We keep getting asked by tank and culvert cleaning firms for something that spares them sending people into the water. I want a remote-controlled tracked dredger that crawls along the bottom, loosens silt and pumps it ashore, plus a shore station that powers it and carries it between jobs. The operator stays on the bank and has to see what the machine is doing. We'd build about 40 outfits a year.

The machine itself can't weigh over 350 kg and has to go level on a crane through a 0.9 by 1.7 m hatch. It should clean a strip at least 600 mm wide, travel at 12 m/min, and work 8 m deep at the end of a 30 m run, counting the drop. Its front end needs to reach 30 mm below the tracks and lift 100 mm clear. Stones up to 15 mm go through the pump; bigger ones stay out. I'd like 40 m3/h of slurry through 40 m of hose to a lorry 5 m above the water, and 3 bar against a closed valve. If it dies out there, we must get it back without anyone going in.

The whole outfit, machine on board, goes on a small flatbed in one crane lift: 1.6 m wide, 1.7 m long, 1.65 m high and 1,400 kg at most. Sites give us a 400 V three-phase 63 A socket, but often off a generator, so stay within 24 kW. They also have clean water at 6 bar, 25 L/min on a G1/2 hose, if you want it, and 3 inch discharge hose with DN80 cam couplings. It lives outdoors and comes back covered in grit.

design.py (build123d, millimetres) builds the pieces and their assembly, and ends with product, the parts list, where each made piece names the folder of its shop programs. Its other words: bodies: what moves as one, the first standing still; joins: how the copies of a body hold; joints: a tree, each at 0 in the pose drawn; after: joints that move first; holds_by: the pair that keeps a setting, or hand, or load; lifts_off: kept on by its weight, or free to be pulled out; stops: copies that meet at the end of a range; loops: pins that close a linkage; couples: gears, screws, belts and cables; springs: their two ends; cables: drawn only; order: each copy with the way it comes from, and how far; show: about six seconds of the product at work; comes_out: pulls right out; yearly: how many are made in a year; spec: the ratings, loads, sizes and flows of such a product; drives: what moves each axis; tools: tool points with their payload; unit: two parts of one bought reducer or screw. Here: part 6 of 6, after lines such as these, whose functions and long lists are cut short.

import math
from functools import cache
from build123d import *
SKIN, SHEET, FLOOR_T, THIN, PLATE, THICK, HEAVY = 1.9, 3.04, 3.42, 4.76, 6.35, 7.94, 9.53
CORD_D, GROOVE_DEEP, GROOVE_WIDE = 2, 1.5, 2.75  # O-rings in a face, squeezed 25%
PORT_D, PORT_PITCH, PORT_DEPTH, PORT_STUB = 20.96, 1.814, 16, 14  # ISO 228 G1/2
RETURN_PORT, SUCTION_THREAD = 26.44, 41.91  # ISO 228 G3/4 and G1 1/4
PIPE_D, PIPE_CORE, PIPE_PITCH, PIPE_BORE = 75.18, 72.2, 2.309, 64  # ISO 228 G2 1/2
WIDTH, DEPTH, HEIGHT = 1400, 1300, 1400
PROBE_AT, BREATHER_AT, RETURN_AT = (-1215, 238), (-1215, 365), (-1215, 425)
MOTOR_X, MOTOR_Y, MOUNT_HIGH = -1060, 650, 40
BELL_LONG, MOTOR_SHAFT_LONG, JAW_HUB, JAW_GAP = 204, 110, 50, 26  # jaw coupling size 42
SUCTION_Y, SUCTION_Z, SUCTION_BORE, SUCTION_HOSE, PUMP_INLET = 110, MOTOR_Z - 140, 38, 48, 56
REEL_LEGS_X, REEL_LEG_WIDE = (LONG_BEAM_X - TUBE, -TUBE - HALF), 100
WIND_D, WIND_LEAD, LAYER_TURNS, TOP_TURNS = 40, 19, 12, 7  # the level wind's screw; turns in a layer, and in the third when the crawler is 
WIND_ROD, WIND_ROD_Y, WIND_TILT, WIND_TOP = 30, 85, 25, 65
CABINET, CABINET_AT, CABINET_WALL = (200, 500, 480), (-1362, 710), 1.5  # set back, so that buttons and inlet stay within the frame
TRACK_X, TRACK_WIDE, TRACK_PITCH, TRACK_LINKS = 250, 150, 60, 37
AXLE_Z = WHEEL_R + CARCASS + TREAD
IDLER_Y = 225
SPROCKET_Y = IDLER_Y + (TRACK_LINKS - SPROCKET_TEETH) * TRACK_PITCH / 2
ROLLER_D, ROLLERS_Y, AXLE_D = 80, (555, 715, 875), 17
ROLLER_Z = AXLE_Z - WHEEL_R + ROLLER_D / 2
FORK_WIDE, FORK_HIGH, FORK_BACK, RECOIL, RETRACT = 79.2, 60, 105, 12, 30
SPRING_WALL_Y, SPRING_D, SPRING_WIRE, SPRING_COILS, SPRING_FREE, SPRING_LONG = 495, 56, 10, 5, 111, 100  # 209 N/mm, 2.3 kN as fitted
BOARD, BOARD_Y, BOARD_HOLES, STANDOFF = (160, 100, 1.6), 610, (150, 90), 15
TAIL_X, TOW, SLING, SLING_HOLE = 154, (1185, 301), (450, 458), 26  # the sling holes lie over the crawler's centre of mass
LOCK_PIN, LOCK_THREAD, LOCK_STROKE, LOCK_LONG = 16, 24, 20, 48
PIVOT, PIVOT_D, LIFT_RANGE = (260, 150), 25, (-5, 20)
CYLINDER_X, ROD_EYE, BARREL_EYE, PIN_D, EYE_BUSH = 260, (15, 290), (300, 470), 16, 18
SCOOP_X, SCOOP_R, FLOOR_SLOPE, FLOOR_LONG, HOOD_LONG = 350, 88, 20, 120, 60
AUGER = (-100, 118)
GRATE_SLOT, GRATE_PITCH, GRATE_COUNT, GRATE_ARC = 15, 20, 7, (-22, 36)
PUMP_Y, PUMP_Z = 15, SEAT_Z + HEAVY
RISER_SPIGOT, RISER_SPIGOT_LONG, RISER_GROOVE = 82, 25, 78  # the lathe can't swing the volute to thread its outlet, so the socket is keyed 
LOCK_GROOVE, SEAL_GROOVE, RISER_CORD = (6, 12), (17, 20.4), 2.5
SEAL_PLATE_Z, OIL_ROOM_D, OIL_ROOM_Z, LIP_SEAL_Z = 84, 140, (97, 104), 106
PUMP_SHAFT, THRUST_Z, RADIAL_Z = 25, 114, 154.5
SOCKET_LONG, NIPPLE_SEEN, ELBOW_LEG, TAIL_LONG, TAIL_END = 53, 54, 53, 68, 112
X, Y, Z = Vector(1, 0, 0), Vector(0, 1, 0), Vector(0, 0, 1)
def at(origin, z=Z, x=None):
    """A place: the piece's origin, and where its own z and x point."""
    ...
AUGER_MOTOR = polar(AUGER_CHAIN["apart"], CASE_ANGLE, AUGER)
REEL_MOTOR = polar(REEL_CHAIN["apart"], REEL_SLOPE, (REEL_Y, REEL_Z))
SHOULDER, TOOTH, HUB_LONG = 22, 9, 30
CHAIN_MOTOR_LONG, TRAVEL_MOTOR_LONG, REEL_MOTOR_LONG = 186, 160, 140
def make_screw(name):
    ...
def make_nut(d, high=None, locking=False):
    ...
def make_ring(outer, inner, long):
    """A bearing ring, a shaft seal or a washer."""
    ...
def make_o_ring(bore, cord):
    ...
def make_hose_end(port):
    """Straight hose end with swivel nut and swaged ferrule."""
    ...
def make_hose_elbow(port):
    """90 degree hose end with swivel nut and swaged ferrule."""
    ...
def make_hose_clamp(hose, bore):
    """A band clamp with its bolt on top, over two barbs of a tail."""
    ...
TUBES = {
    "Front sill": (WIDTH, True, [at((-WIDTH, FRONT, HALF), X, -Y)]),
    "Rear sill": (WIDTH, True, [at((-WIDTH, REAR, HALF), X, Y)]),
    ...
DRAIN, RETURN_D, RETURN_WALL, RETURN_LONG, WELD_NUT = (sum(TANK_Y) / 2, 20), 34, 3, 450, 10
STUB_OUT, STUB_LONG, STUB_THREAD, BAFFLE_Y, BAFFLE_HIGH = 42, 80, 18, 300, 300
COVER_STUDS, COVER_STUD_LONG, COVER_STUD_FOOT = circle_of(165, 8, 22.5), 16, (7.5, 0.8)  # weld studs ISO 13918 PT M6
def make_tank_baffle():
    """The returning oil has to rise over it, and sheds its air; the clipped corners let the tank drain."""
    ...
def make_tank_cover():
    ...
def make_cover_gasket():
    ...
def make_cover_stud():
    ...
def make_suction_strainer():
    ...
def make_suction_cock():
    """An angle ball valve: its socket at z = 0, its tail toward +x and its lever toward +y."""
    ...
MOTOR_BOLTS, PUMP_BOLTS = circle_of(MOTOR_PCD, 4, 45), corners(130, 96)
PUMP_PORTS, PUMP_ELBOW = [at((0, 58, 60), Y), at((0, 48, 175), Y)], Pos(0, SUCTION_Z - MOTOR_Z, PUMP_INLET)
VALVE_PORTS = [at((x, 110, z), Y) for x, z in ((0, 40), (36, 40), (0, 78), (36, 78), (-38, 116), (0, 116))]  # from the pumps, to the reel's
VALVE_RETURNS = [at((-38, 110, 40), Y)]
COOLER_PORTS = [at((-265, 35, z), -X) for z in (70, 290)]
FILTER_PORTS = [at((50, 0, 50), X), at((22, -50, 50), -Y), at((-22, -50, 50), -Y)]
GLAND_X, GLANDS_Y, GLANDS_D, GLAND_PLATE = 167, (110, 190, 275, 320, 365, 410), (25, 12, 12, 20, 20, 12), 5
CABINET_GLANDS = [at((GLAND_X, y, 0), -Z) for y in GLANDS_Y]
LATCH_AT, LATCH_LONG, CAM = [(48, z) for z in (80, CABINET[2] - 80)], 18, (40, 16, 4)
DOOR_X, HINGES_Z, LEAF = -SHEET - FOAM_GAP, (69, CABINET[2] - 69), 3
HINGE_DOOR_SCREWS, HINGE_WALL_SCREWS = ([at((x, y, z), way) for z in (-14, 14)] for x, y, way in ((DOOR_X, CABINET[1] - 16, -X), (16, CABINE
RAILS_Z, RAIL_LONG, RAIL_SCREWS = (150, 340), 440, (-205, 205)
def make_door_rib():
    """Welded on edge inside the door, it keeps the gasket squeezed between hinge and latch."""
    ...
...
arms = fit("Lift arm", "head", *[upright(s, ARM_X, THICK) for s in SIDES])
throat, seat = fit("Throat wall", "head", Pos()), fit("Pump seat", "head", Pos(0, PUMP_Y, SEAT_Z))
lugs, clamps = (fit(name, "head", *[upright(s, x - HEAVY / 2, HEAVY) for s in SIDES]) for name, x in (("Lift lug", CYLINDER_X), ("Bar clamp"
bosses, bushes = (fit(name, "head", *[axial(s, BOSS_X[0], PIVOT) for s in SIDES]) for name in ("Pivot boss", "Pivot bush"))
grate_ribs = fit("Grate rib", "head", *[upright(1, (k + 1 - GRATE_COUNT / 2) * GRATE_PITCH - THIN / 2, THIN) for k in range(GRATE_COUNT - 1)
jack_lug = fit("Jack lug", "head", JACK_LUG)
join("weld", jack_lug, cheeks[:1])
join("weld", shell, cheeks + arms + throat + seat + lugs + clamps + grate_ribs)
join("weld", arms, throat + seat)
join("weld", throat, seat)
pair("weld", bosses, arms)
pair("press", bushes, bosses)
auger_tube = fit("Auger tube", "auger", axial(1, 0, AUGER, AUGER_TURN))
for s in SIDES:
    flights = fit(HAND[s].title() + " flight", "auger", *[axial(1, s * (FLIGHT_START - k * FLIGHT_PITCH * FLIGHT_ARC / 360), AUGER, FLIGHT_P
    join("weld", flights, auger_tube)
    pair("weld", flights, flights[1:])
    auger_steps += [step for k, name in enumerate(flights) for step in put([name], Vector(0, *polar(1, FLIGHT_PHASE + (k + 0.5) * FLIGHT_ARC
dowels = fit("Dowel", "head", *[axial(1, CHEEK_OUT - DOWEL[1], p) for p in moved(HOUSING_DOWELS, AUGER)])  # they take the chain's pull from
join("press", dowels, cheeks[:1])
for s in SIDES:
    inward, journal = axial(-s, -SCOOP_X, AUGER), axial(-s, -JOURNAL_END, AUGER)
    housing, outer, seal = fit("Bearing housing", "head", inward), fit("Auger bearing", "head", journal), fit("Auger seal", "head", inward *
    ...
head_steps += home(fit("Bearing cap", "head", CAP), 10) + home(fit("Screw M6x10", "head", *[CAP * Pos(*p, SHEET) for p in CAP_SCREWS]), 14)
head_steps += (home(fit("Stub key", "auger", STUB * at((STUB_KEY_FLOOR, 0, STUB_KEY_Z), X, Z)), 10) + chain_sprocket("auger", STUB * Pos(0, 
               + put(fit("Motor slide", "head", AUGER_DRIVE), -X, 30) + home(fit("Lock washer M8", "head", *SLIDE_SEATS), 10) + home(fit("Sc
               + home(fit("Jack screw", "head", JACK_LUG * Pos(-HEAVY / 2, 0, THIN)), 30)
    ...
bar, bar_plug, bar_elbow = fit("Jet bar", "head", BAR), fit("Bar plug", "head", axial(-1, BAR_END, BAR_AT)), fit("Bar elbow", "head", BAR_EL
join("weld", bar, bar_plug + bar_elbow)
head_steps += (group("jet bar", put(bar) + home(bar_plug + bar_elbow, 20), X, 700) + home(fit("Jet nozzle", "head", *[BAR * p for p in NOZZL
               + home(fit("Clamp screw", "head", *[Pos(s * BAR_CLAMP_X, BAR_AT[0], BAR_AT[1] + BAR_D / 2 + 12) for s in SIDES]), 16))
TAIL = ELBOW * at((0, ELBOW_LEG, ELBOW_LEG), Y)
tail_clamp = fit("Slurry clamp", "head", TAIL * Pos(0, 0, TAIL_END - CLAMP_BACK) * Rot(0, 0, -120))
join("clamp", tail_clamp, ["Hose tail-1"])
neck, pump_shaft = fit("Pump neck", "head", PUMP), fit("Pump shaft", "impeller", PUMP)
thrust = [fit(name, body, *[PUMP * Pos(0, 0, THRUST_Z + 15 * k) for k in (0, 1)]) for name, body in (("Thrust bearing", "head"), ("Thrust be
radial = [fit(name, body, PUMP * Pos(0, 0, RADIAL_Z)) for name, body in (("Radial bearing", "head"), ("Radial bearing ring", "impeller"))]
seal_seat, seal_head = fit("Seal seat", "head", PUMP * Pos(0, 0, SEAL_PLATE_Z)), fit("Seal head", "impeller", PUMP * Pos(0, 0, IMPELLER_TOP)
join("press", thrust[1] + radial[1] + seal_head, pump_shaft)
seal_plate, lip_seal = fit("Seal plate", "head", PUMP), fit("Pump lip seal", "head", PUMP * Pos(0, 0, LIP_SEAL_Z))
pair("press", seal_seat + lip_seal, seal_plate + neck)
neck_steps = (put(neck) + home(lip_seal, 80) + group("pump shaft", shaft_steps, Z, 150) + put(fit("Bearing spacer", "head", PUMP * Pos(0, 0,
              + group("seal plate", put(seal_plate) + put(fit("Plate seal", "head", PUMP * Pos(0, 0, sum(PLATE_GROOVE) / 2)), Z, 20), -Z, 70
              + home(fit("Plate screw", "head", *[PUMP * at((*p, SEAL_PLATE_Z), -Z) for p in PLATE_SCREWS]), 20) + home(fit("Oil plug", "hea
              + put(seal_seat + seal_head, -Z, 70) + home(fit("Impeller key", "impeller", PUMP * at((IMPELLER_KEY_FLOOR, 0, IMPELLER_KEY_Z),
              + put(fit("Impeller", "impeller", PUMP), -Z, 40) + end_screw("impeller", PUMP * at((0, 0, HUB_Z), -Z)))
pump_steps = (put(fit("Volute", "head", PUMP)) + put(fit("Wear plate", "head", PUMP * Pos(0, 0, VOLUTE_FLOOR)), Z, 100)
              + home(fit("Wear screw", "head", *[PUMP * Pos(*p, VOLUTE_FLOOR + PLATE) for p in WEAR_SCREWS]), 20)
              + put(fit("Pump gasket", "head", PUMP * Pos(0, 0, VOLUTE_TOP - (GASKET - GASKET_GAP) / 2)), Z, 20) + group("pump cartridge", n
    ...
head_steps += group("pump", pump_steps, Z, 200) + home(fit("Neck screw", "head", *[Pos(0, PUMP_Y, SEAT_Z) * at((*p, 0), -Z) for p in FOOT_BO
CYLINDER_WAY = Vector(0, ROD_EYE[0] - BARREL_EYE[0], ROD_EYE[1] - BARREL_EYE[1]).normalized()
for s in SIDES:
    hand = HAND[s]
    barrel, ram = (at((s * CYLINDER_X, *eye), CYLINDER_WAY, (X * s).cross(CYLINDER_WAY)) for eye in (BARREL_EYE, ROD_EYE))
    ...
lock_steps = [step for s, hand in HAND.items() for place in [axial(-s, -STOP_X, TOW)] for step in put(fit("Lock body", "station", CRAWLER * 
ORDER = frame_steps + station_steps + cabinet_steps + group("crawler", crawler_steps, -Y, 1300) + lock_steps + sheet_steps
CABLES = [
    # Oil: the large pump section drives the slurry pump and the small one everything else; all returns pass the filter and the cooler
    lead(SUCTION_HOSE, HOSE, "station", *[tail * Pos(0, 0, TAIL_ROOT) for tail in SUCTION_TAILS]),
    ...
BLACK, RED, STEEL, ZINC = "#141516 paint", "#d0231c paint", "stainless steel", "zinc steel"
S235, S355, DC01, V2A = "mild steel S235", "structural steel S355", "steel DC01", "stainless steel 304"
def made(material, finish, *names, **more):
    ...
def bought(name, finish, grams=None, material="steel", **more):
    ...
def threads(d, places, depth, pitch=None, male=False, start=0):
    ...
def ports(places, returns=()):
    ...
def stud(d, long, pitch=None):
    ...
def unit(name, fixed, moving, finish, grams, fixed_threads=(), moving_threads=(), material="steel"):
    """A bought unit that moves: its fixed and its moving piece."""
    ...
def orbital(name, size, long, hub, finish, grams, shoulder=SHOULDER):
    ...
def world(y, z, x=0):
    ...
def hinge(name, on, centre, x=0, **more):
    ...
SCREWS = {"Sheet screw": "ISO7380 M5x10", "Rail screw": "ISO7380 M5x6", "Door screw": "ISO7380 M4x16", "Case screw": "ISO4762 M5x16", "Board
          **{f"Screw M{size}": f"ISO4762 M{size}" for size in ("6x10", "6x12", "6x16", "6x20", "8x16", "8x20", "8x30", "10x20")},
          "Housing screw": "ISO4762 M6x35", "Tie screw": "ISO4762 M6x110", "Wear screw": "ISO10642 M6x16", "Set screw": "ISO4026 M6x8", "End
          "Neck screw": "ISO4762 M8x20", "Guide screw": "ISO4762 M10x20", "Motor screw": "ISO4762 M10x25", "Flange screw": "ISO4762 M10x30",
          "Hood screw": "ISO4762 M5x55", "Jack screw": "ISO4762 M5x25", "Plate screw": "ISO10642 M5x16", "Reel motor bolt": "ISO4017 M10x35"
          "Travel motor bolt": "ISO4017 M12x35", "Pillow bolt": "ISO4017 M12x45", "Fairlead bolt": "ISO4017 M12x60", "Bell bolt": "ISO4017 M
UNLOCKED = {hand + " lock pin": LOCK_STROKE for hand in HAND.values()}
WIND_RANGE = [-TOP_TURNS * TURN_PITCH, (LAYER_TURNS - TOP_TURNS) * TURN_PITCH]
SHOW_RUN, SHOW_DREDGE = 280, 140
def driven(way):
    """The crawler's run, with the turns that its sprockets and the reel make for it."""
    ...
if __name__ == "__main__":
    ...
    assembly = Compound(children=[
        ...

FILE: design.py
        *[place * piece for piece in [make_fairlead_roller()] for place in PLACES["Fairlead roller"]],  # Fairlead roller
        *[place * piece for piece in [make_tank_baffle()] for place in PLACES["Tank baffle"]],  # Tank baffle
        *[place * piece for piece in [make_tank_cover()] for place in PLACES["Tank cover"]],  # Tank cover
        *[place * piece for piece in [make_cover_gasket()] for place in PLACES["Cover gasket"]],  # Cover gasket
        *[place * piece for piece in [make_cover_stud()] for place in PLACES["Cover stud"]],  # Cover stud
        *[place * piece for piece in [make_suction_strainer()] for place in PLACES["Suction strainer"]],  # Suction strainer
        *[place * piece for piece in [make_suction_cock()] for place in PLACES["Suction cock"]],  # Suction cock
        *[place * piece for piece in [make_door_hinge()] for place in PLACES["Door hinge"]],  # Door hinge
        *[place * piece for piece in [make_hinge_leaf()] for place in PLACES["Hinge leaf"]],  # Hinge leaf
        *[place * piece for piece in [make_door_rib()] for place in PLACES["Door rib"]],  # Door rib
        *[place * piece for piece in [make_latch_body()] for place in PLACES["Latch body"]],  # Latch body
        *[place * piece for piece in [make_latch_spindle()] for place in PLACES["Latch spindle"]],  # Latch spindle
        *[place * piece for piece in [make_latch_cam()] for place in PLACES["Latch cam"]],  # Latch cam
        *[place * piece for piece in [make_isolator_handle()] for place in PLACES["Isolator handle"]],  # Isolator handle
        *[place * piece for piece in [make_entry_flange()] for place in PLACES["Entry flange"]],  # Entry flange
        *[place * piece for piece in [make_umbilical_saddle()] for place in PLACES["Umbilical saddle"]],  # Umbilical saddle
        *[place * piece for piece in [make_hood_band()] for place in PLACES["Hood band"]],  # Hood band
        *[place * piece for piece in [make_hood_cheek()] for place in PLACES["Hood cheek"]],  # Hood cheek
        *[place * piece for piece in [make_tail_rib()] for place in PLACES["Tail rib"]],  # Tail rib
        *[place * piece for piece in [make_water_bulkhead()] for place in PLACES["Water bulkhead"]],  # Water bulkhead
        *[place * piece for piece in [make_manifold_gasket()] for place in PLACES["Manifold gasket"]],  # Manifold gasket
        *[place * piece for piece in [make_camera_bracket()] for place in PLACES["Camera bracket"]],  # Camera bracket
        *[place * piece for piece in [make_camera()] for place in PLACES["Camera"]],  # Camera
        *[place * piece for piece in [make_umbilical_anchor()] for place in PLACES["Umbilical anchor"]],  # Umbilical anchor
        *[place * piece for piece in [make_grate_rib()] for place in PLACES["Grate rib"]],  # Grate rib
        *[place * piece for piece in [make_jack_lug()] for place in PLACES["Jack lug"]],  # Jack lug
        *[place * piece for piece in [make_motor_slide()] for place in PLACES["Motor slide"]],  # Motor slide
        *[place * piece for piece in [make_outlet_plate()] for place in PLACES["Outlet plate"]],  # Outlet plate
        *[place * piece for piece in [make_outlet_gusset()] for place in PLACES["Outlet gusset"]],  # Outlet gusset
        *[place * piece for piece in [make_bearing_circlip()] for place in PLACES["Bearing circlip"]],  # Bearing circlip
        *[place * piece for piece in [make_dowel()] for place in PLACES["Dowel"]],  # Dowel
        *[place * piece for piece in [make_seal_plate()] for place in PLACES["Seal plate"]],  # Seal plate
        *[place * piece for piece in [make_oil_plug()] for place in PLACES["Oil plug"]],  # Oil plug
        *[place * piece for piece in [make_dog_screw()] for place in PLACES["Dog screw"]],  # Dog screw
        *[place * piece for piece in [make_hose_end(RETURN_PORT)] for place in PLACES["Return end"]],  # Return end
        *[place * piece for piece in [make_hose_elbow(RETURN_PORT)] for place in PLACES["Return elbow"]],  # Return elbow
        *[place * piece for piece in [make_hose_clamp(SUCTION_HOSE, SUCTION_BORE)] for place in PLACES["Suction clamp"]],  # Suction clamp
        *[place * piece for piece in [make_hose_clamp(SLURRY_HOSE, SLURRY_BORE)] for place in PLACES["Slurry clamp"]],  # Slurry clamp
        *[place * piece for piece in [make_push_button()] for place in PLACES["Start button"]],  # Start button
        *[place * piece for piece in [make_push_button()] for place in PLACES["Reset button"]],  # Reset button
        *[place * piece for piece in [make_nut(10, locking=True)] for place in PLACES["Lock nut M10"]],  # Lock nut M10
        *[place * piece for piece in [make_ring(22, 17, 10)] for place in PLACES["Seal sleeve"]],  # Seal sleeve
        *[place * piece for piece in [make_ring(40, 25, 7)] for place in PLACES["Pump lip seal"]],  # Pump lip seal
        *[place * piece for piece in [make_o_ring(OIL_ROOM_D - 2 * GROOVE_DEEP, CORD_D)] for place in PLACES["Plate seal"]],  # Plate seal
        *[place * piece for piece in [make_screw(SCREWS["Hood screw"])] for place in PLACES["Hood screw"]],  # Hood screw
        *[place * piece for piece in [make_screw(SCREWS["Jack screw"])] for place in PLACES["Jack screw"]],  # Jack screw
        *[place * piece for piece in [make_screw(SCREWS["Plate screw"])] for place in PLACES["Plate screw"]],  # Plate screw
        *[place * piece for piece in [make_screw(SCREWS["Reel motor bolt"])] for place in PLACES["Reel motor bolt"]],  # Reel motor bolt
        *[place * piece for piece in [make_screw(SCREWS["Fairlead bolt"])] for place in PLACES["Fairlead bolt"]],  # Fairlead bolt
    ])

product = {
    "name": "Remote underwater tracked dredging vehicle with shore station",
    "yearly": 40,
    "pieces": {
        **made(S235, BLACK, *TUBES, "Floor", "Track guide", "Motor bed", "Valve shelf", "Cabinet shelf", "Rear shelf", "Reel leg", "Pillow seat", "Reel motor plate", "Reel shaft", "Reel flange", "Entry flange", "Reel drum"),
        **made(S355, BLACK, "Lifting eye", "Reel sprocket", "Cross tube", "Keel plate", "Pivot lug", "Deck", "Inner beam plate", "Outer beam plate", "Beam cap", "Spring wall", "Cylinder bracket",
               "Box flange", "Hose bulkhead", "Outlet plate", "Outlet gusset", "Water bulkhead", "Tow eye", "Tail rib", "Bay stop", "Idler fork", "Eye pad"),
        **made(S235, BLACK, "Guard hoop", "Bend shoe", "Shoe web", "Shoe bridge", "Box front", "Box pad", "Motor tie", "Torque pad", "Sheet backing", "Chain guard", "Hood band", "Hood cheek", "Fairlead bracket",
               "Beam cleat", "Wind plate", "Wind carriage", "Wind strap"),
        **made(DC01, BLACK, "Front side sheet", "Rear side sheet", "Gauge sheet", "Cooler sheet", "Motor sheet", "End panel", "Roof sheet"),
        **made(DC01, "light grey paint", "Cabinet door", "Door rib"),
        **made("acrylic", "#d5e6f5 plastic", "Placard"),
        **made(V2A, STEEL, "Tank base", "Tank shell", "Tank side", "Tank baffle", "Tank cover", "Roller axle", "Idler axle", "Spring seat", "Box lid", "Scoop shell", "Right cheek", "Left cheek", "Lift arm",
               "Throat wall", "Pump seat", "Lift lug", "Bar clamp", "Pivot boss", "Pivot pin", "Pin flag", "Cylinder pin", "Auger tube", "Right flight", "Left flight", "Recoil stop", "Return pipe", "Idle stub", "Bearing housing",
               "Bearing cap", "Jet bar", "Bar plug", "Bearing spacer", "Reel spacer", "Motor plate", "Seal plate", "Motor slide", "Jack lug", "Grate rib", "Camera bracket", "Lamp bracket", "Wind rod"),
        **made(V2A, STEEL, "Riser socket", threads=threads(PIPE_D, [Pos(0, 0, SOCKET_LONG)], SOCKET_THREAD, PIPE_PITCH)),
        **made(V2A, STEEL, "Drain boss", threads=threads(16, [Pos(0, 0, HEAVY)], HEAVY, 1.5)),
        **made(V2A, STEEL, "Tank lid", threads=threads(16, [Pos(*PROBE_AT, HEAVY)], HEAVY, 1.5) + threads(24, [Pos(*BREATHER_AT, HEAVY)], HEAVY) + threads(RETURN_PORT, [Pos(*RETURN_AT, HEAVY)], HEAVY, PORT_PITCH)),
        **made(S235, BLACK, "Box side", threads=threads(12, [Pos(*LAMP_GLAND_AT, THIN)], THIN, 1.5)),
        **made(S235, BLACK, "Box back", threads=threads(16, [Pos(0, REAR_GLAND.position.Z, THIN)], THIN, 1.5)),
        **made("steel C45", BLACK, "Roller"),
        **made("ductile iron", BLACK, "Idler", "Track sprocket"),
        **made("cast iron", RED, "Volute"),
        **made("cast iron", RED, "Pump neck", threads=threads(10, [Pos(*p, NECK_RIM) for p in OIL_PLUGS], NECK_RIM - OIL_ROOM_Z[1], 1)),
        **made("alloy steel 42CrMo4", "dark grey paint", "Impeller"),  # cast and hardened to 50 HRC, as the foundry pours no chromium white iron
        **made("wear steel 450 HB", "dark grey paint", "Wear plate"),
        **made("aluminium A356", "aluminium", "Chain case"),
        **made("phosphor bronze", "bronze", "Pivot bush"),
        **made("spring steel", BLACK, "Recoil spring"),
        **made("stainless steel 420", STEEL, "Drive stub", "Pump shaft"),  # from bar that comes hardened and tempered to 800 MPa, for keys and tang
        **made("rubber NBR", "black rubber", "Lid gasket", "Case gasket", "Pump gasket", "Manifold gasket", "Cover gasket"),
        **made("FR4", "green plastic", "Driver board"),
        **{name: {"bought": size, "finish": STEEL} for name, size in SCREWS.items()},
        **{name: {"bought": size, "finish": STEEL} for name, size in (("Washer M12", "ISO7089 M12"), ("Thin nut M16", "ISO4035 M16"), ("Dowel", f"ISO2338 {DOWEL[0]}x{DOWEL[1]}"))},
        **{f"Lock nut M{d}": {"bought": f"ISO10511 M{d}", "finish": STEEL} for d in (4, 6, 8, 10, 12, 16)},
        "Lock washer M8": bought("wedge-locking washer pair for M8", STEEL, None, "stainless steel 316"),
        "Thick washer": bought("stainless washer DIN 7349, 10.5 x 25 x 4", STEEL, None, V2A),
        "Weld nut": bought("flanged weld nut DIN 977 M8", BLACK, threads=threads(8, [Pos(0, 0, WELD_NUT)], WELD_NUT)),
        **unit("sealed stainless ball bearing S6003-2RS, 17 x 35 x 10", "Wheel bearing", "Wheel bearing ring", "steel", (27, 12), material="stainless steel 420"),
        "Seal sleeve": bought("hardened and ground stainless inner ring 17 x 22 x 10", "steel", None, "stainless steel 420"),
        **unit("flanged idler drum 250 x 885 on sealed bearings, axle 40 with flats, 10 kN", "Fairlead roller", "Fairlead axle", BLACK, (24000, 9600)),
        **unit("guide roller 40 x 170 on sealed bearings, axle 20 with M10 ends, 2 kN", "Wind roller", "Wind roller axle", ZINC, (520, 400), (), threads(10, WIND_ROLLER_ENDS, 20)),

        **unit("self-reversing lead screw 40 x 19, stroke 684, hardened, with keyed ends and bushed pawl follower", "Wind follower", "Wind spindle", ZINC, (4200, 7600),
               threads(8, [Pos(*p, WIND_TOP) for p in WIND_BOLTS], 16), threads(8, [WIND_END], 22)),
        **unit("oval flange bearing unit, size 206, bore 30, holes 116.5 apart", "Wind bearing", "Wind bearing ring", "dark green paint", (720, 210), (), threads(6, [WIND_SET_SCREW], 8, start=1)),
        "Radial bearing": {"bought": "BEARING 6205"}, "Radial bearing ring": {"bought": "BEARING 6205"},
        **unit("sealed angular contact ball bearing 7205 B-2RS, greased for life, 25 x 52 x 15", "Thrust bearing", "Thrust bearing ring", "steel", (90, 40)),
        **unit("sealed stainless ball bearing S6206-2RS, 30 x 62 x 16", "Auger bearing", "Auger bearing ring", "steel", (135, 65), material="stainless steel 420"),
        **unit("pillow block bearing UCP207", "Pillow block", "Pillow block ring", "dark green paint", (1300, 270), (), threads(6, [RING_SCREW], 8, start=1.6)),
        **unit("mechanical face seal 25 mm, silicon carbide", "Seal seat", "Seal head", "steel", (30, 50), material="stainless steel 316"),
        **unit("through-bore rotary union, bore 35 with keyway, 2 x G1/2 and G3/4, 16 MPa, with 6-way slip ring 24 V 10 A", "Union body", "Union sleeve", "aluminium", (4500, 3000), ports(UNION_PORTS, [UNION_RETURN]),
               threads(6, [SLEEVE_SCREW * Pos(0, 0, 12)], 20) + ports(SLEEVE_PORTS[:2], SLEEVE_PORTS[2:])),
        **unit("hydraulic cylinder 32/16 x 120, 16 MPa, with wiper and clevis ends", "Lift barrel", "Lift rod", "#1d2026 paint", (1500, 550), threads(12, BARREL_PORTS, 9, 1.5)),
        **unit("hydraulic gear motor 14 cm3, 16 MPa, 3000 rpm, tang drive, with high-pressure shaft seal and coasting check valve", "Pump motor", "Pump motor shaft", "aluminium", (2100, 120), ports(GEAR_PORTS), material="aluminium"),
        **orbital("Travel motor", 200, TRAVEL_MOTOR_LONG, SPROCKET_HUB, BLACK, (6800, 1200)),
        **orbital("Auger motor", 100, CHAIN_MOTOR_LONG, HUB_LONG, "#b9bbbd paint", (5900, 800), SHOULDER + HEAVY),
        **orbital("Reel motor", 100, REEL_MOTOR_LONG, HUB_LONG, "#b9bbbd paint", (5900, 800)),
        "Wheel seal": bought("lip seal 22 x 35 x 7 in a cassette, with three dirt lips", "black rubber", 6, "rubber NBR"),
        "Pump lip seal": bought("lip seal 25 x 40 x 7", "black rubber", 8, "rubber NBR"),
        "Bearing circlip": bought("stainless internal circlip DIN 472, 62 x 2", STEEL, None, "stainless spring steel 301", flexible=True),
        "Auger seal": bought("double-lip seal 30 x 47 x 6", "black rubber", 12, "rubber NBR"),
        **{name: {"bought": f"ORING {size}", "finish": "black rubber", "material": "rubber NBR"}
           for name, size in (("Riser seal", f"{RISER_GROOVE}x{RISER_CORD}"), ("Neck seal", f"{NECK_SEAL}x{CORD_D}"), ("Motor seal", f"{MOTOR_SEAL}x{CORD_D}"), ("Plate seal", f"{OIL_ROOM_D - 2 * GROOVE_DEEP:g}x{CORD_D}"))},
        "Track": bought("corded rubber track belt 150 x 60 x 37", "black rubber", 11000, "rubber NR"),
        "Auger chain": bought("roller chain ISO 606 10B-1, 40 links", "blackened steel", 590),
        "Reel chain": bought("roller chain ISO 606 10B-1, 88 links", "blackened steel", 1300),
        "Chain sprocket": bought("hardened chain sprocket 10B-1, 15 teeth, bore 25 with keyway", "blackened steel", 500),
        "Stub key": bought("parallel key DIN 6885 A 8 x 7 x 25", "steel"),
        "Impeller key": bought("parallel key DIN 6885 A 6 x 6 x 22", "steel"),
        "Union key": bought("parallel key DIN 6885 A 10 x 8 x 40", "steel"),
        "End washer": bought("shaft end washer 8.4 x 38 x 3", STEEL),
        "Eye bush": bought("wrapped bronze bush 16 x 18 x 9", "bronze", None, "phosphor bronze"),
        "Cylinder clip": {"bought": "DIN6799 12", "finish": STEEL},
        "Hose end": bought("straight hose end G1/2 with bonded seal, 25 MPa", ZINC, 190, threads=stud(PORT_D, PORT_STUB, PORT_PITCH)),
        "Hose elbow": bought("90 degree swivel hose end G1/2 with bonded seal, 25 MPa", ZINC, 240, threads=stud(PORT_D, PORT_STUB, PORT_PITCH)),
        "Return end": bought("straight hose end G3/4 with bonded seal, 20 MPa", ZINC, 270, threads=stud(RETURN_PORT, PORT_STUB, PORT_PITCH)),
        "Return elbow": bought("90 degree swivel hose end G3/4 with bonded seal, 20 MPa", ZINC, 350, threads=stud(RETURN_PORT, PORT_STUB, PORT_PITCH)),
        "Suction stub": bought("stainless barrel nipple G1 1/4 x 80", STEEL, None, V2A, threads=threads(SUCTION_THREAD, [Pos(0, 0, STUB_LONG), at((0, 0, 0), -Z)], STUB_THREAD + 2, PIPE_PITCH, True)),
        "Suction strainer": bought("suction strainer G1 1/4, 125 um, 90 L/min", STEEL, 300, V2A, threads=threads(SUCTION_THREAD, [at((0, 0, 0), -Z)], STUB_THREAD, PIPE_PITCH)),
        "Suction cock": bought("stainless angle ball valve G1 1/4 with 38 hose tail", STEEL, 1300, V2A, threads=threads(SUCTION_THREAD, [at((0, 0, 0), -Z)], STUB_THREAD, PIPE_PITCH)),
        "Suction clamp": bought("stainless bolt hose clamp 47 to 51", STEEL, 100, V2A),
        "Slurry clamp": bought("stainless bolt hose clamp 85 to 91", STEEL, 200, V2A),
        "Oil plug": bought("stainless screw plug DIN 908 M10 x 1 with seal", STEEL, None, V2A, threads=stud(10, 8, 1)),
        "Dog screw": bought("stainless dog point set screw ISO 4028 M8 x 10", STEEL, None, V2A, threads=stud(8, DOG_LONG - DOG_POINT)),
        **unit("stainless indexing plunger, pin 16 x 20, M24 x 1.5, with rest position", "Lock body", "Lock pin", STEEL, (130, 220), stud(LOCK_THREAD, HEAVY), material=V2A),
        **unit("stainless corner hinge for enclosures, 50 long", "Door hinge", "Hinge leaf", STEEL, (None, None), material=V2A),
        **unit("stainless quarter-turn latch M22 x 18 for an 8 square key, IP65, with friction spring", "Latch body", "Latch spindle", STEEL, (None, None), stud(22, LATCH_LONG + 3, 1.5), threads(6, [LATCH_END], 10), V2A),
        "Latch cam": bought("stainless cranked cam 40 for a quarter-turn latch", STEEL, None, V2A),
        "Banjo": bought("banjo hose end M12 x 1.5, 25 MPa", ZINC, 110, threads=stud(12, 8, 1.5)),
        "Bar elbow": bought("stainless weld elbow 25 with hose ferrule", STEEL, 180, V2A),
        "Water socket": bought("steel weld socket G1/2 x 34", BLACK, threads=ports([Pos(0, 0, WATER_SOCKET[1]), at((0, 0, 0), -Z)])),
        "Jet nozzle": bought("flat jet nozzle M8", STEEL, 18, V2A, threads=stud(8, 6)),
        "Riser nipple": bought("stainless barrel nipple G2 1/2 x 82", STEEL, None, V2A, threads=threads(PIPE_D, [Pos(0, 0, NIPPLE_SEEN + 28), at((0, 0, 0), -Z)], 20, PIPE_PITCH, True)),
        "Riser elbow": bought("stainless elbow G2 1/2", STEEL, None, V2A, threads=threads(PIPE_D, [at((0, 0, 0), -Z), at((0, ELBOW_LEG, ELBOW_LEG), Y)], 14.5, PIPE_PITCH)),
        "Hose tail": bought("stainless hose tail 2 1/2 inch BSP for 76 hose", STEEL, None, V2A, threads=stud(PIPE_D, 14, PIPE_PITCH)),
        "Outlet coupling": bought("flanged cam coupling DN80 with 76 hose tail", "aluminium", 1300, "aluminium"),
        "Manifold": bought("anodised valve manifold, 4 pressure-compensated proportional sections, coils of 12 ohm and 1 A for current control from 24 V, with counterbalance and cross-port relief valves", "#26282b paint", 17000, "aluminium",
                           threads=ports(LIFT_PORTS + FRONT_PORTS + SIDE_PORTS, [MANIFOLD_RETURN]) + threads(6, MANIFOLD_TAPS, 14)),
        "Umbilical coupler": bought("multi-coupler, 2 x G1/2, G3/4 and a sealed 6-pole plug", ZINC, 4200, threads=ports(COUPLER_PORTS, [COUPLER_RETURN])),
        "Umbilical anchor": bought("strain termination with bell mouth for a 56 umbilical, 10 kN", "aluminium", None, "aluminium"),
        "Umbilical saddle": bought("cable cleat for 56", "aluminium", None, "aluminium"),
        "Camera": bought("underwater camera 24 V 4 W IP68, 110 degree lens, video on a twisted pair, with heading, tilt and depth overlay", "#26282b paint", 420, "aluminium", threads=threads(8, [CAMERA_PAD], 14)),
        "Lamp": bought("underwater LED lamp 24 V 18 W IP68", "aluminium", 450, "aluminium", threads=threads(8, [at((0, 4, 0), -Z)], 16)),
        **{f"Gland M{d}": {"bought": f"GLAND M{d}"} for d in (12, 16)},
        **{f"Gland M{d}": bought(f"cable gland M{d} x 1.5", "black plastic", 20, "PA6", threads=stud(d, 8, 1.5)) for d in (20, 25)},
        "Standoff": bought("hexagon standoff M3 x 15, male and female", "brass", 3, "brass", threads=stud(3, 6) + threads(3, [Pos(0, 0, STANDOFF)], 8)),
        "Neck pillar": bought("stainless hexagon pillar M8 x 80", STEEL, None, V2A, threads=stud(8, 20)),
        "Slot trim": bought("rubber edge trim", "#3a3b3d rubber", None, "rubber EPDM"),
        "Tank probe": bought("oil level and temperature probe M16, 24 V", "blackened steel", 300, threads=stud(16, 10, 1.5)),
        "Breather": bought("filler breather M24 x 1.5", "black plastic", 60, "PA6", threads=stud(24, 12)),
        "Drain plug": bought("drain plug M16 with seal", ZINC, threads=stud(16, 10, 1.5)),
        "Rubber mount": bought("rubber mount 60 x 40, M12", "black rubber", 260, "rubber NR", threads=stud(12, 9) + threads(12, [Pos(0, 0, MOUNT_HIGH + 34)], 34, male=True)),
        **unit("three-phase motor IEC 180L B35, 400 V 22 kW 1470 rpm", "Main motor", "Main motor shaft", "#3b4044 paint", (194000, 2700), material="cast iron"),
        "Bell housing": bought("bell housing 350 x 204", "aluminium", 6000, "aluminium", threads=threads(10, [Pos(*p, BELL_LONG) for p in PUMP_BOLTS], 18)),
        "Jaw coupling": bought("jaw coupling size 42, keyed bores 48 and 22", "steel", 3200),
        **unit("tandem hydraulic gear pump 28 + 22 cm3, 20 MPa, with suction elbow", "Tandem pump", "Tandem pump shaft", BLACK, (12000, 370), ports(PUMP_PORTS), material="cast iron"),
        "Valve block": bought("valve block, 2 solenoid relief valves and a pressure-compensated reel valve with float position and tension relief, 24 V 1 A a coil, 2 gauges, 2 pressure sensors", "blackened steel", 32000,
                              threads=ports(VALVE_PORTS, VALVE_RETURNS)),
        "Oil cooler": bought("oil cooler 10 kW with two guarded fans 24 V 80 W", "#2a2c2e paint", 14000, "aluminium", threads=ports([], COOLER_PORTS)),
        "Return filter": bought("return filter 100 L/min 10 um", "#2a2c2e paint", 3200, "aluminium", threads=ports([], FILTER_PORTS)),
        "Umbilical coil": bought("umbilical 40 m: hoses of bore 16, 12.7 and 19, a 6-core cable and an aramid braid of 10 kN in one 56 sleeve", "black rubber", 112000, "rubber NBR"),
        "Cabinet": bought("steel enclosure 500 x 480 x 200, IP54", "light grey paint", 12000,
                          threads=threads(5, [at((CABINET[0] - 5, CABINET[1] / 2 + y, z), -X) for y in RAIL_SCREWS for z in RAILS_Z], 5)
                          + threads(5, [Pos(0, 0, z) * p for z in HINGES_Z for p in HINGE_WALL_SCREWS], 5) + [t for d, place in zip(GLANDS_D, CABINET_GLANDS) for t in threads(d, [place], GLAND_PLATE, 1.5)]),
        "DIN rail": bought("top hat rail 35 x 7.5 x 440", ZINC),
        "Isolator": bought("rotary isolator switch for a rail, 3-pole 400 V 63 A, with terminal shrouds and extension shaft", "grey plastic", 300, "PA6 V0"),
        "Isolator handle": bought("door-interlocking rotary handle for a 6 square shaft, padlockable, IP65", "yellow plastic", 90, "PA6 V0"),
        "Earth terminal": bought("earth terminal block, 4 x 16 mm2, bonded to its rail", "green plastic", 160, "PA6 V0"),
        "Cover stud": bought("stainless weld stud ISO 13918 PT M6 x 16", STEEL, None, V2A, threads=threads(6, [Pos(0, 0, COVER_STUD_LONG)], COVER_STUD_LONG - COVER_STUD_FOOT[1], male=True)),
        "Earth stud": bought("earthing weld stud M6", ZINC, threads=threads(6, [Pos(0, 0, 12)], 12 - STUD_FOOT, male=True)),
        "Earth lug": bought("crimp ring lug M6, 10 mm2", ZINC, None, "copper"),
        "Door gasket": bought("self-adhesive closed-cell EPDM foam gasket, 10 x 6", "black rubber", None, "foam"),
        "Antenna": bought("puck antenna 433 MHz for a 22 mm hole, IP67", "black plastic", 50, "ABS V0", threads=stud(22, 12, 1.5)),
        "Control breaker": bought("circuit breaker, 3-pole 400 V C6", "white plastic", 340, "PA6 V0"),
        "Leakage breaker": bought("circuit breaker with earth-leakage trip, 4-pole 400 V D63 30 mA", "white plastic", 480, "PA6 V0"),
        "Phase monitor": bought("phase monitor relay 400 V", "grey plastic", 130, "PA6 V0"),
        "Power supply": bought("power supply 400 V to 24 V 20 A, fused", "aluminium", 1200, "aluminium"),
        "Motor starter": bought("contactor 400 V 50 A, coil 24 V, with holding contact and overload relay 42 A", "grey plastic", 1100, "PA6 V0"),
        "Stop relay": bought("safety relay 24 V with monitored manual reset", "yellow plastic", 200, "PA6 V0"),
        "Radio controller": bought("radio receiver and controller 24 V, RS-485, 8 short-proof outputs of 8 A and a two-channel stop output", "dark grey plastic", 450, "PA6 V0"),
        "Stop button": bought("emergency stop button 22 mm, 24 V", "red plastic", 70, "PA6 V0", threads=stud(22, 12, 1.5)),
        "Start button": bought("push button 22 mm, 24 V, green", "green plastic", 50, "PA6 V0", threads=stud(22, 12, 1.5)),
        "Reset button": bought("push button 22 mm, 24 V, blue", "blue plastic", 50, "PA6 V0", threads=stud(22, 12, 1.5)),
        "Button nut": bought("ring nut M22 x 1.5", "black plastic", None, "PA6", threads=threads(22, [Pos(0, 0, 6)], 6, 1.5)),
        "Mains inlet": bought("panel inlet CEE 400 V 63 A, 5-pole", "red plastic", 450, "PA6 V0"),
        "Display": bought("panel display 7 inch 24 V 6 W, with video input", "black plastic", 500, "ABS V0"),
        "Handset": bought("radio handset with two joysticks and a stop button", "yellow plastic", 1400, "PA6"),
    },
    "bodies": BODIES,

    "joins": JOINS,
    "joints": [
        # The crawler runs free on its two tracks and steers by them
        {"name": "travel", "type": "slide", "on": "station", "moves": "chassis", "at": world(SPROCKET_Y, 0), "axis": [0, -1, 0], "range": [0, DEPTH], "after": UNLOCKED, "comes_out": True, "lifts_off": True},
        {"name": "power pack", "type": "hinge", "on": "station", "moves": "rotor", "at": xyz(MOTOR.position), "axis": [0, 1, 0]},
        {"name": "reel", "type": "hinge", "on": "station", "moves": "reel", "at": [REEL_LEGS_X[1], *REEL], "axis": [1, 0, 0]},
        {"name": "fairlead", "type": "hinge", "on": "station", "moves": "fairlead", "at": xyz(FAIRLEAD_PLACE.position), "axis": [1, 0, 0]},
        *[{"name": hand + " lock pin", "type": "slide", "on": "station", "moves": hand + " lock pin", "at": world(*TOW, s * STOP_X), "axis": [-s, 0, 0], "range": [0, LOCK_STROKE],
           "holds_by": [f"Lock body-{k}", f"Lock pin-{k}"]} for k, (s, hand) in enumerate(HAND.items(), 1)],
        {"name": "reel drive", "type": "hinge", "on": "station", "moves": "reel drive", "at": [REEL_MOTOR_X, *REEL_MOTOR], "axis": [1, 0, 0]},
        {"name": "level wind", "type": "slide", "on": "station", "moves": "level wind", "at": [WIND_X, *WIND_ROD_AT], "axis": [1, 0, 0], "range": WIND_RANGE},
        *[{"name": body, "type": "hinge", "on": "level wind", "moves": body, "at": xyz(place.position), "axis": xyz(aim(place))} for body, place in WIND_AXLES.items()],
        {"name": "door", "type": "hinge", "on": "station", "moves": "door", "at": xyz(DOOR_AXIS), "axis": [0, 0, -1], "range": [0, DOOR_OPEN], "after": {body: 90 for body in LATCHES}, "holds_by": "hand"},
        *[{"name": body, "type": "hinge", "on": "door", "moves": body, "at": xyz(place.position), "axis": xyz(aim(place)), "range": [0, 90], "holds_by": [f"Latch body-{k}", f"Latch spindle-{k}"]}
          for k, (body, place) in enumerate(LATCHES.items(), 1)],
        *[joint for s, hand in HAND.items() for joint in (
            hinge(hand + " track", "chassis", (SPROCKET_Y, AXLE_Z), s * TRACK_X, moves=hand + " sprocket"),
            {"name": hand + " recoil", "type": "slide", "on": "chassis", "moves": hand + " fork", "at": world(IDLER_Y, AXLE_Z, s * TRACK_X), "axis": [0, 1, 0], "range": [0, RECOIL]},
            hinge(hand + " idler", hand + " fork", (IDLER_Y, AXLE_Z), s * TRACK_X),
            *[hinge(f"{hand} roller {k}", "chassis", (y, ROLLER_Z), s * TRACK_X) for k, y in enumerate(ROLLERS_Y, 1)],
            hinge(hand + " barrel", "chassis", BARREL_EYE, s * CYLINDER_X),
            {"name": hand + " ram", "type": "slide", "on": hand + " barrel", "moves": hand + " rod", "at": world(*ROD_EYE, s * CYLINDER_X), "axis": xyz(CYLINDER_WAY)})],
        {**hinge("lift", "chassis", PIVOT, moves="head", range=list(LIFT_RANGE)), "axis": [-1, 0, 0], "holds_by": ["Lift barrel-1", "Lift rod-1"]},  # the oil behind the counterbalance valve holds it
        hinge("auger", "head", AUGER),
        hinge("auger drive", "head", AUGER_MOTOR, SCOOP_X),
        {"name": "impeller", "type": "hinge", "on": "head", "moves": "impeller", "at": world(PUMP_Y, PUMP_Z + THRUST_Z), "axis": [0, 0, -1]},
    ],
    "loops": [{"between": [hand + " rod", "head"], "at": world(*ROD_EYE, s * CYLINDER_X), "axis": [1, 0, 0]} for s, hand in HAND.items()],
    "stops": [{"joint": "travel", "at": 0, "between": ["Motor tie-1", "Bay stop-1"]}] + [stop for k, hand in enumerate(HAND.values(), 1) for stop in (
        *[{"joint": hand + " lock pin", "at": end, "between": [f"Lock pin-{k}", f"Lock body-{k}"]} for end in (0, LOCK_STROKE)],
        {"joint": hand + " recoil", "at": 0, "between": [tension_nuts[k - 1], f"Spring wall-{k}"]},
        {"joint": hand + " recoil", "at": RECOIL, "between": [f"Recoil stop-{k}", f"Spring wall-{k}"]})] + [
        *[{"joint": "level wind", "at": end, "between": ["Wind follower-1", "Wind spindle-1"]} for end in WIND_RANGE],
        {"joint": "door", "at": 0, "between": ["Cabinet door-1", "Door gasket-1"]}, {"joint": "door", "at": DOOR_OPEN, "between": ["Cabinet door-1", "Rear left post-1"]},
        *[{"joint": body, "at": end, "between": [f"Latch cam-{k}", f"Latch body-{k}"]} for k, body in enumerate(LATCHES, 1) for end in (0, 90)]],
    "springs": [{"copy": f"Recoil spring-{k}", "from": [hand + " fork", world(SPRING_WALL_Y - SPRING_LONG, AXLE_Z, s * TRACK_X)], "to": ["chassis", world(SPRING_WALL_Y, AXLE_Z, s * TRACK_X)]}
                for k, (s, hand) in enumerate(HAND.items(), 1)],
    "couples": [
        {"follows": "auger drive", "drive": "auger", "between": ["Chain sprocket-3", "Chain sprocket-2"], "belt": "Auger chain-1"},
        {"follows": "reel drive", "drive": "reel", "between": ["Chain sprocket-1", "Reel sprocket-1"], "belt": "Reel chain-1"},
        # The groove turns the follower round at each flange; the ratio is that of the third layer
        {"follows": "level wind", "drive": "reel drive", "ratio": WIND_LEAD / 360, "between": ["Wind follower-1", "Wind spindle-1"], "unit": True},
        *[{"follows": f"{hand} {body}", "drive": hand + " track", "between": [BODIES[f"{hand} {body}"][0], f"Track sprocket-{k}"], "belt": f"Track-{k}"}
          for k, hand in enumerate(HAND.values(), 1) for body in ("idler", "roller 1", "roller 2", "roller 3")],
    ],
    # The pumps give 38 L/min for the impeller, and 30 L/min for auger (14), tracks (10) and reel (4.5) or lift (2) at once: 20.6 kW at 16 MPa.
    # With oil of 40 mPa s the umbilical takes 0.6 and 1.2 MPa from them and 0.6 on the way back. Rated torques need 10 to 12 MPa at the motors; peaks are at a stall
    "drives": [
        *[{"joint": hand + " track", "by": [f"Travel motor-{k}", f"Travel motor shaft-{k}"], "rated": 325, "peak": 430, "speed": 150} for k, hand in enumerate(HAND.values(), 1)],
        {"joint": "lift", "by": ["Lift barrel-1", "Lift rod-1"], "rated": 3400, "peak": 4500, "speed": 6},  # both cylinders pull, on one valve
        {"joint": "auger", "by": ["Auger motor-1", "Auger motor shaft-1"], "rated": 135, "peak": 200, "speed": 840},
        {"joint": "impeller", "by": ["Pump motor-1", "Pump motor shaft-1"], "rated": 23, "peak": 31, "speed": 15600},
        {"joint": "power pack", "by": ["Main motor-1", "Main motor shaft-1"], "rated": 143, "peak": 350, "speed": 8820},
        {"joint": "reel", "by": ["Reel motor-1", "Reel motor shaft-1"], "rated": 350, "peak": 500, "speed": 90},
    ],
    "tools": [{"on": "Scoop shell-1", "at": world(*AUGER), "payload_kg": 25}],
    # Supply rails
    #   400 V 63 A from the site, by the CEE inlet in the cabinet's rear wall, the door-interlocked isolator and the earth-leakage breaker:
    #     main motor, 42 A: contactor with overload relay, cable 4G10; phase monitor and power supply: 6 A control breaker, 3 x 1.5
    #   Earth, 10 mm2: inlet to the earth terminal, which bonds the cabinet; from it to the door's stud, the frame's stud and the motor cable's fourth core
    #   24 V 20 A from the power supply, to the safety relay and the radio controller:
    #     stop button, phase monitor and the controller's stop output (handset's stop, lost radio, low or hot oil): in series on the safety relay, 4 x 0.75 each,
    #     which drops the contactor's coil and the controller's outputs, and closes again only on the reset button, 2 x 0.75
    #     start button, 2 x 0.75: across the contactor's holding contact, so that the motor never starts by itself
    #     antenna: controller, coaxial; display, 0.25 A: controller, 6 x 0.5 with the video pair; tank probe: controller input, 4 x 0.5; two cooler fans, 3.3 A each: controller outputs, 4 x 1
    #     valve block, 4 coils of 1 A and 2 pressure sensors: controller outputs and inputs, 12 x 1
    #   24 V, RS-485 and video to the crawler: controller, 2 x 2.5 and two screened pairs, slip ring, umbilical, coupler's plug, J1 of the driver board (fuse 5 A, under the controller's 8; at most 4.1 A in use)
    #     track, auger and lift valves, 8 coils of 12 ohm, held at up to 1 A by a shunt in each section: J3 to J6, 4 x 0.75 each; two lamps, 0.75 A each: J7 and J8, 2 x 0.75;
    #     each of these six plugs has a 1.5 A fuse and self-protected switches; camera, 0.2 A: coupler's plug, 2 x 0.5 and the video pair
    # Oil, 16 MPa: 38 L/min to the slurry pump's motor, and 30 L/min shared by the travel, auger and reel motors and the lift cylinders.
    # The return stands at about 1 MPa, which the motors' shaft seals bear without a drain. The reel floats while the crawler goes out, and winds against its tension relief,
    # set to 120 N m, or 0.5 to 0.8 kN in the umbilical; its rated torque is for hauling the crawler in. The pump motor's two hoses run free from the coupler, and keep R 120 over the whole lift
    # Jet water, 25 L/min at 6 bar, comes from the site to the socket in the bulkhead; the site's 3 inch hose goes on the cam coupling beside it
    "cables": CABLES,
    "order": ORDER,
    "show": [
        {"move": {**UNLOCKED, "lift": 18, "power pack": 720}, "seconds": 1},
        {"move": {**driven(SHOW_RUN), "power pack": 2160}, "seconds": 1.8},
        {"move": {"lift": -4, "auger": -240, "impeller": 720, "power pack": 3240}, "seconds": 1.2},
        {"move": {**driven(SHOW_RUN + SHOW_DREDGE), "auger": -1080, "impeller": 3600, "power pack": 5040}, "seconds": 2, "steady": True},
    ],
    "spec": {"grams": 1180000, "volts": 400, "watts": 24000,
             "flows": [{"of": "water", "bar": 3, "in": world(PUMP_Y, PUMP_Z + 5), "out": xyz((CRAWLER * TAIL * Pos(0, 0, TAIL_LONG - 5)).position), "bore": GRATE_SLOT}]},
}
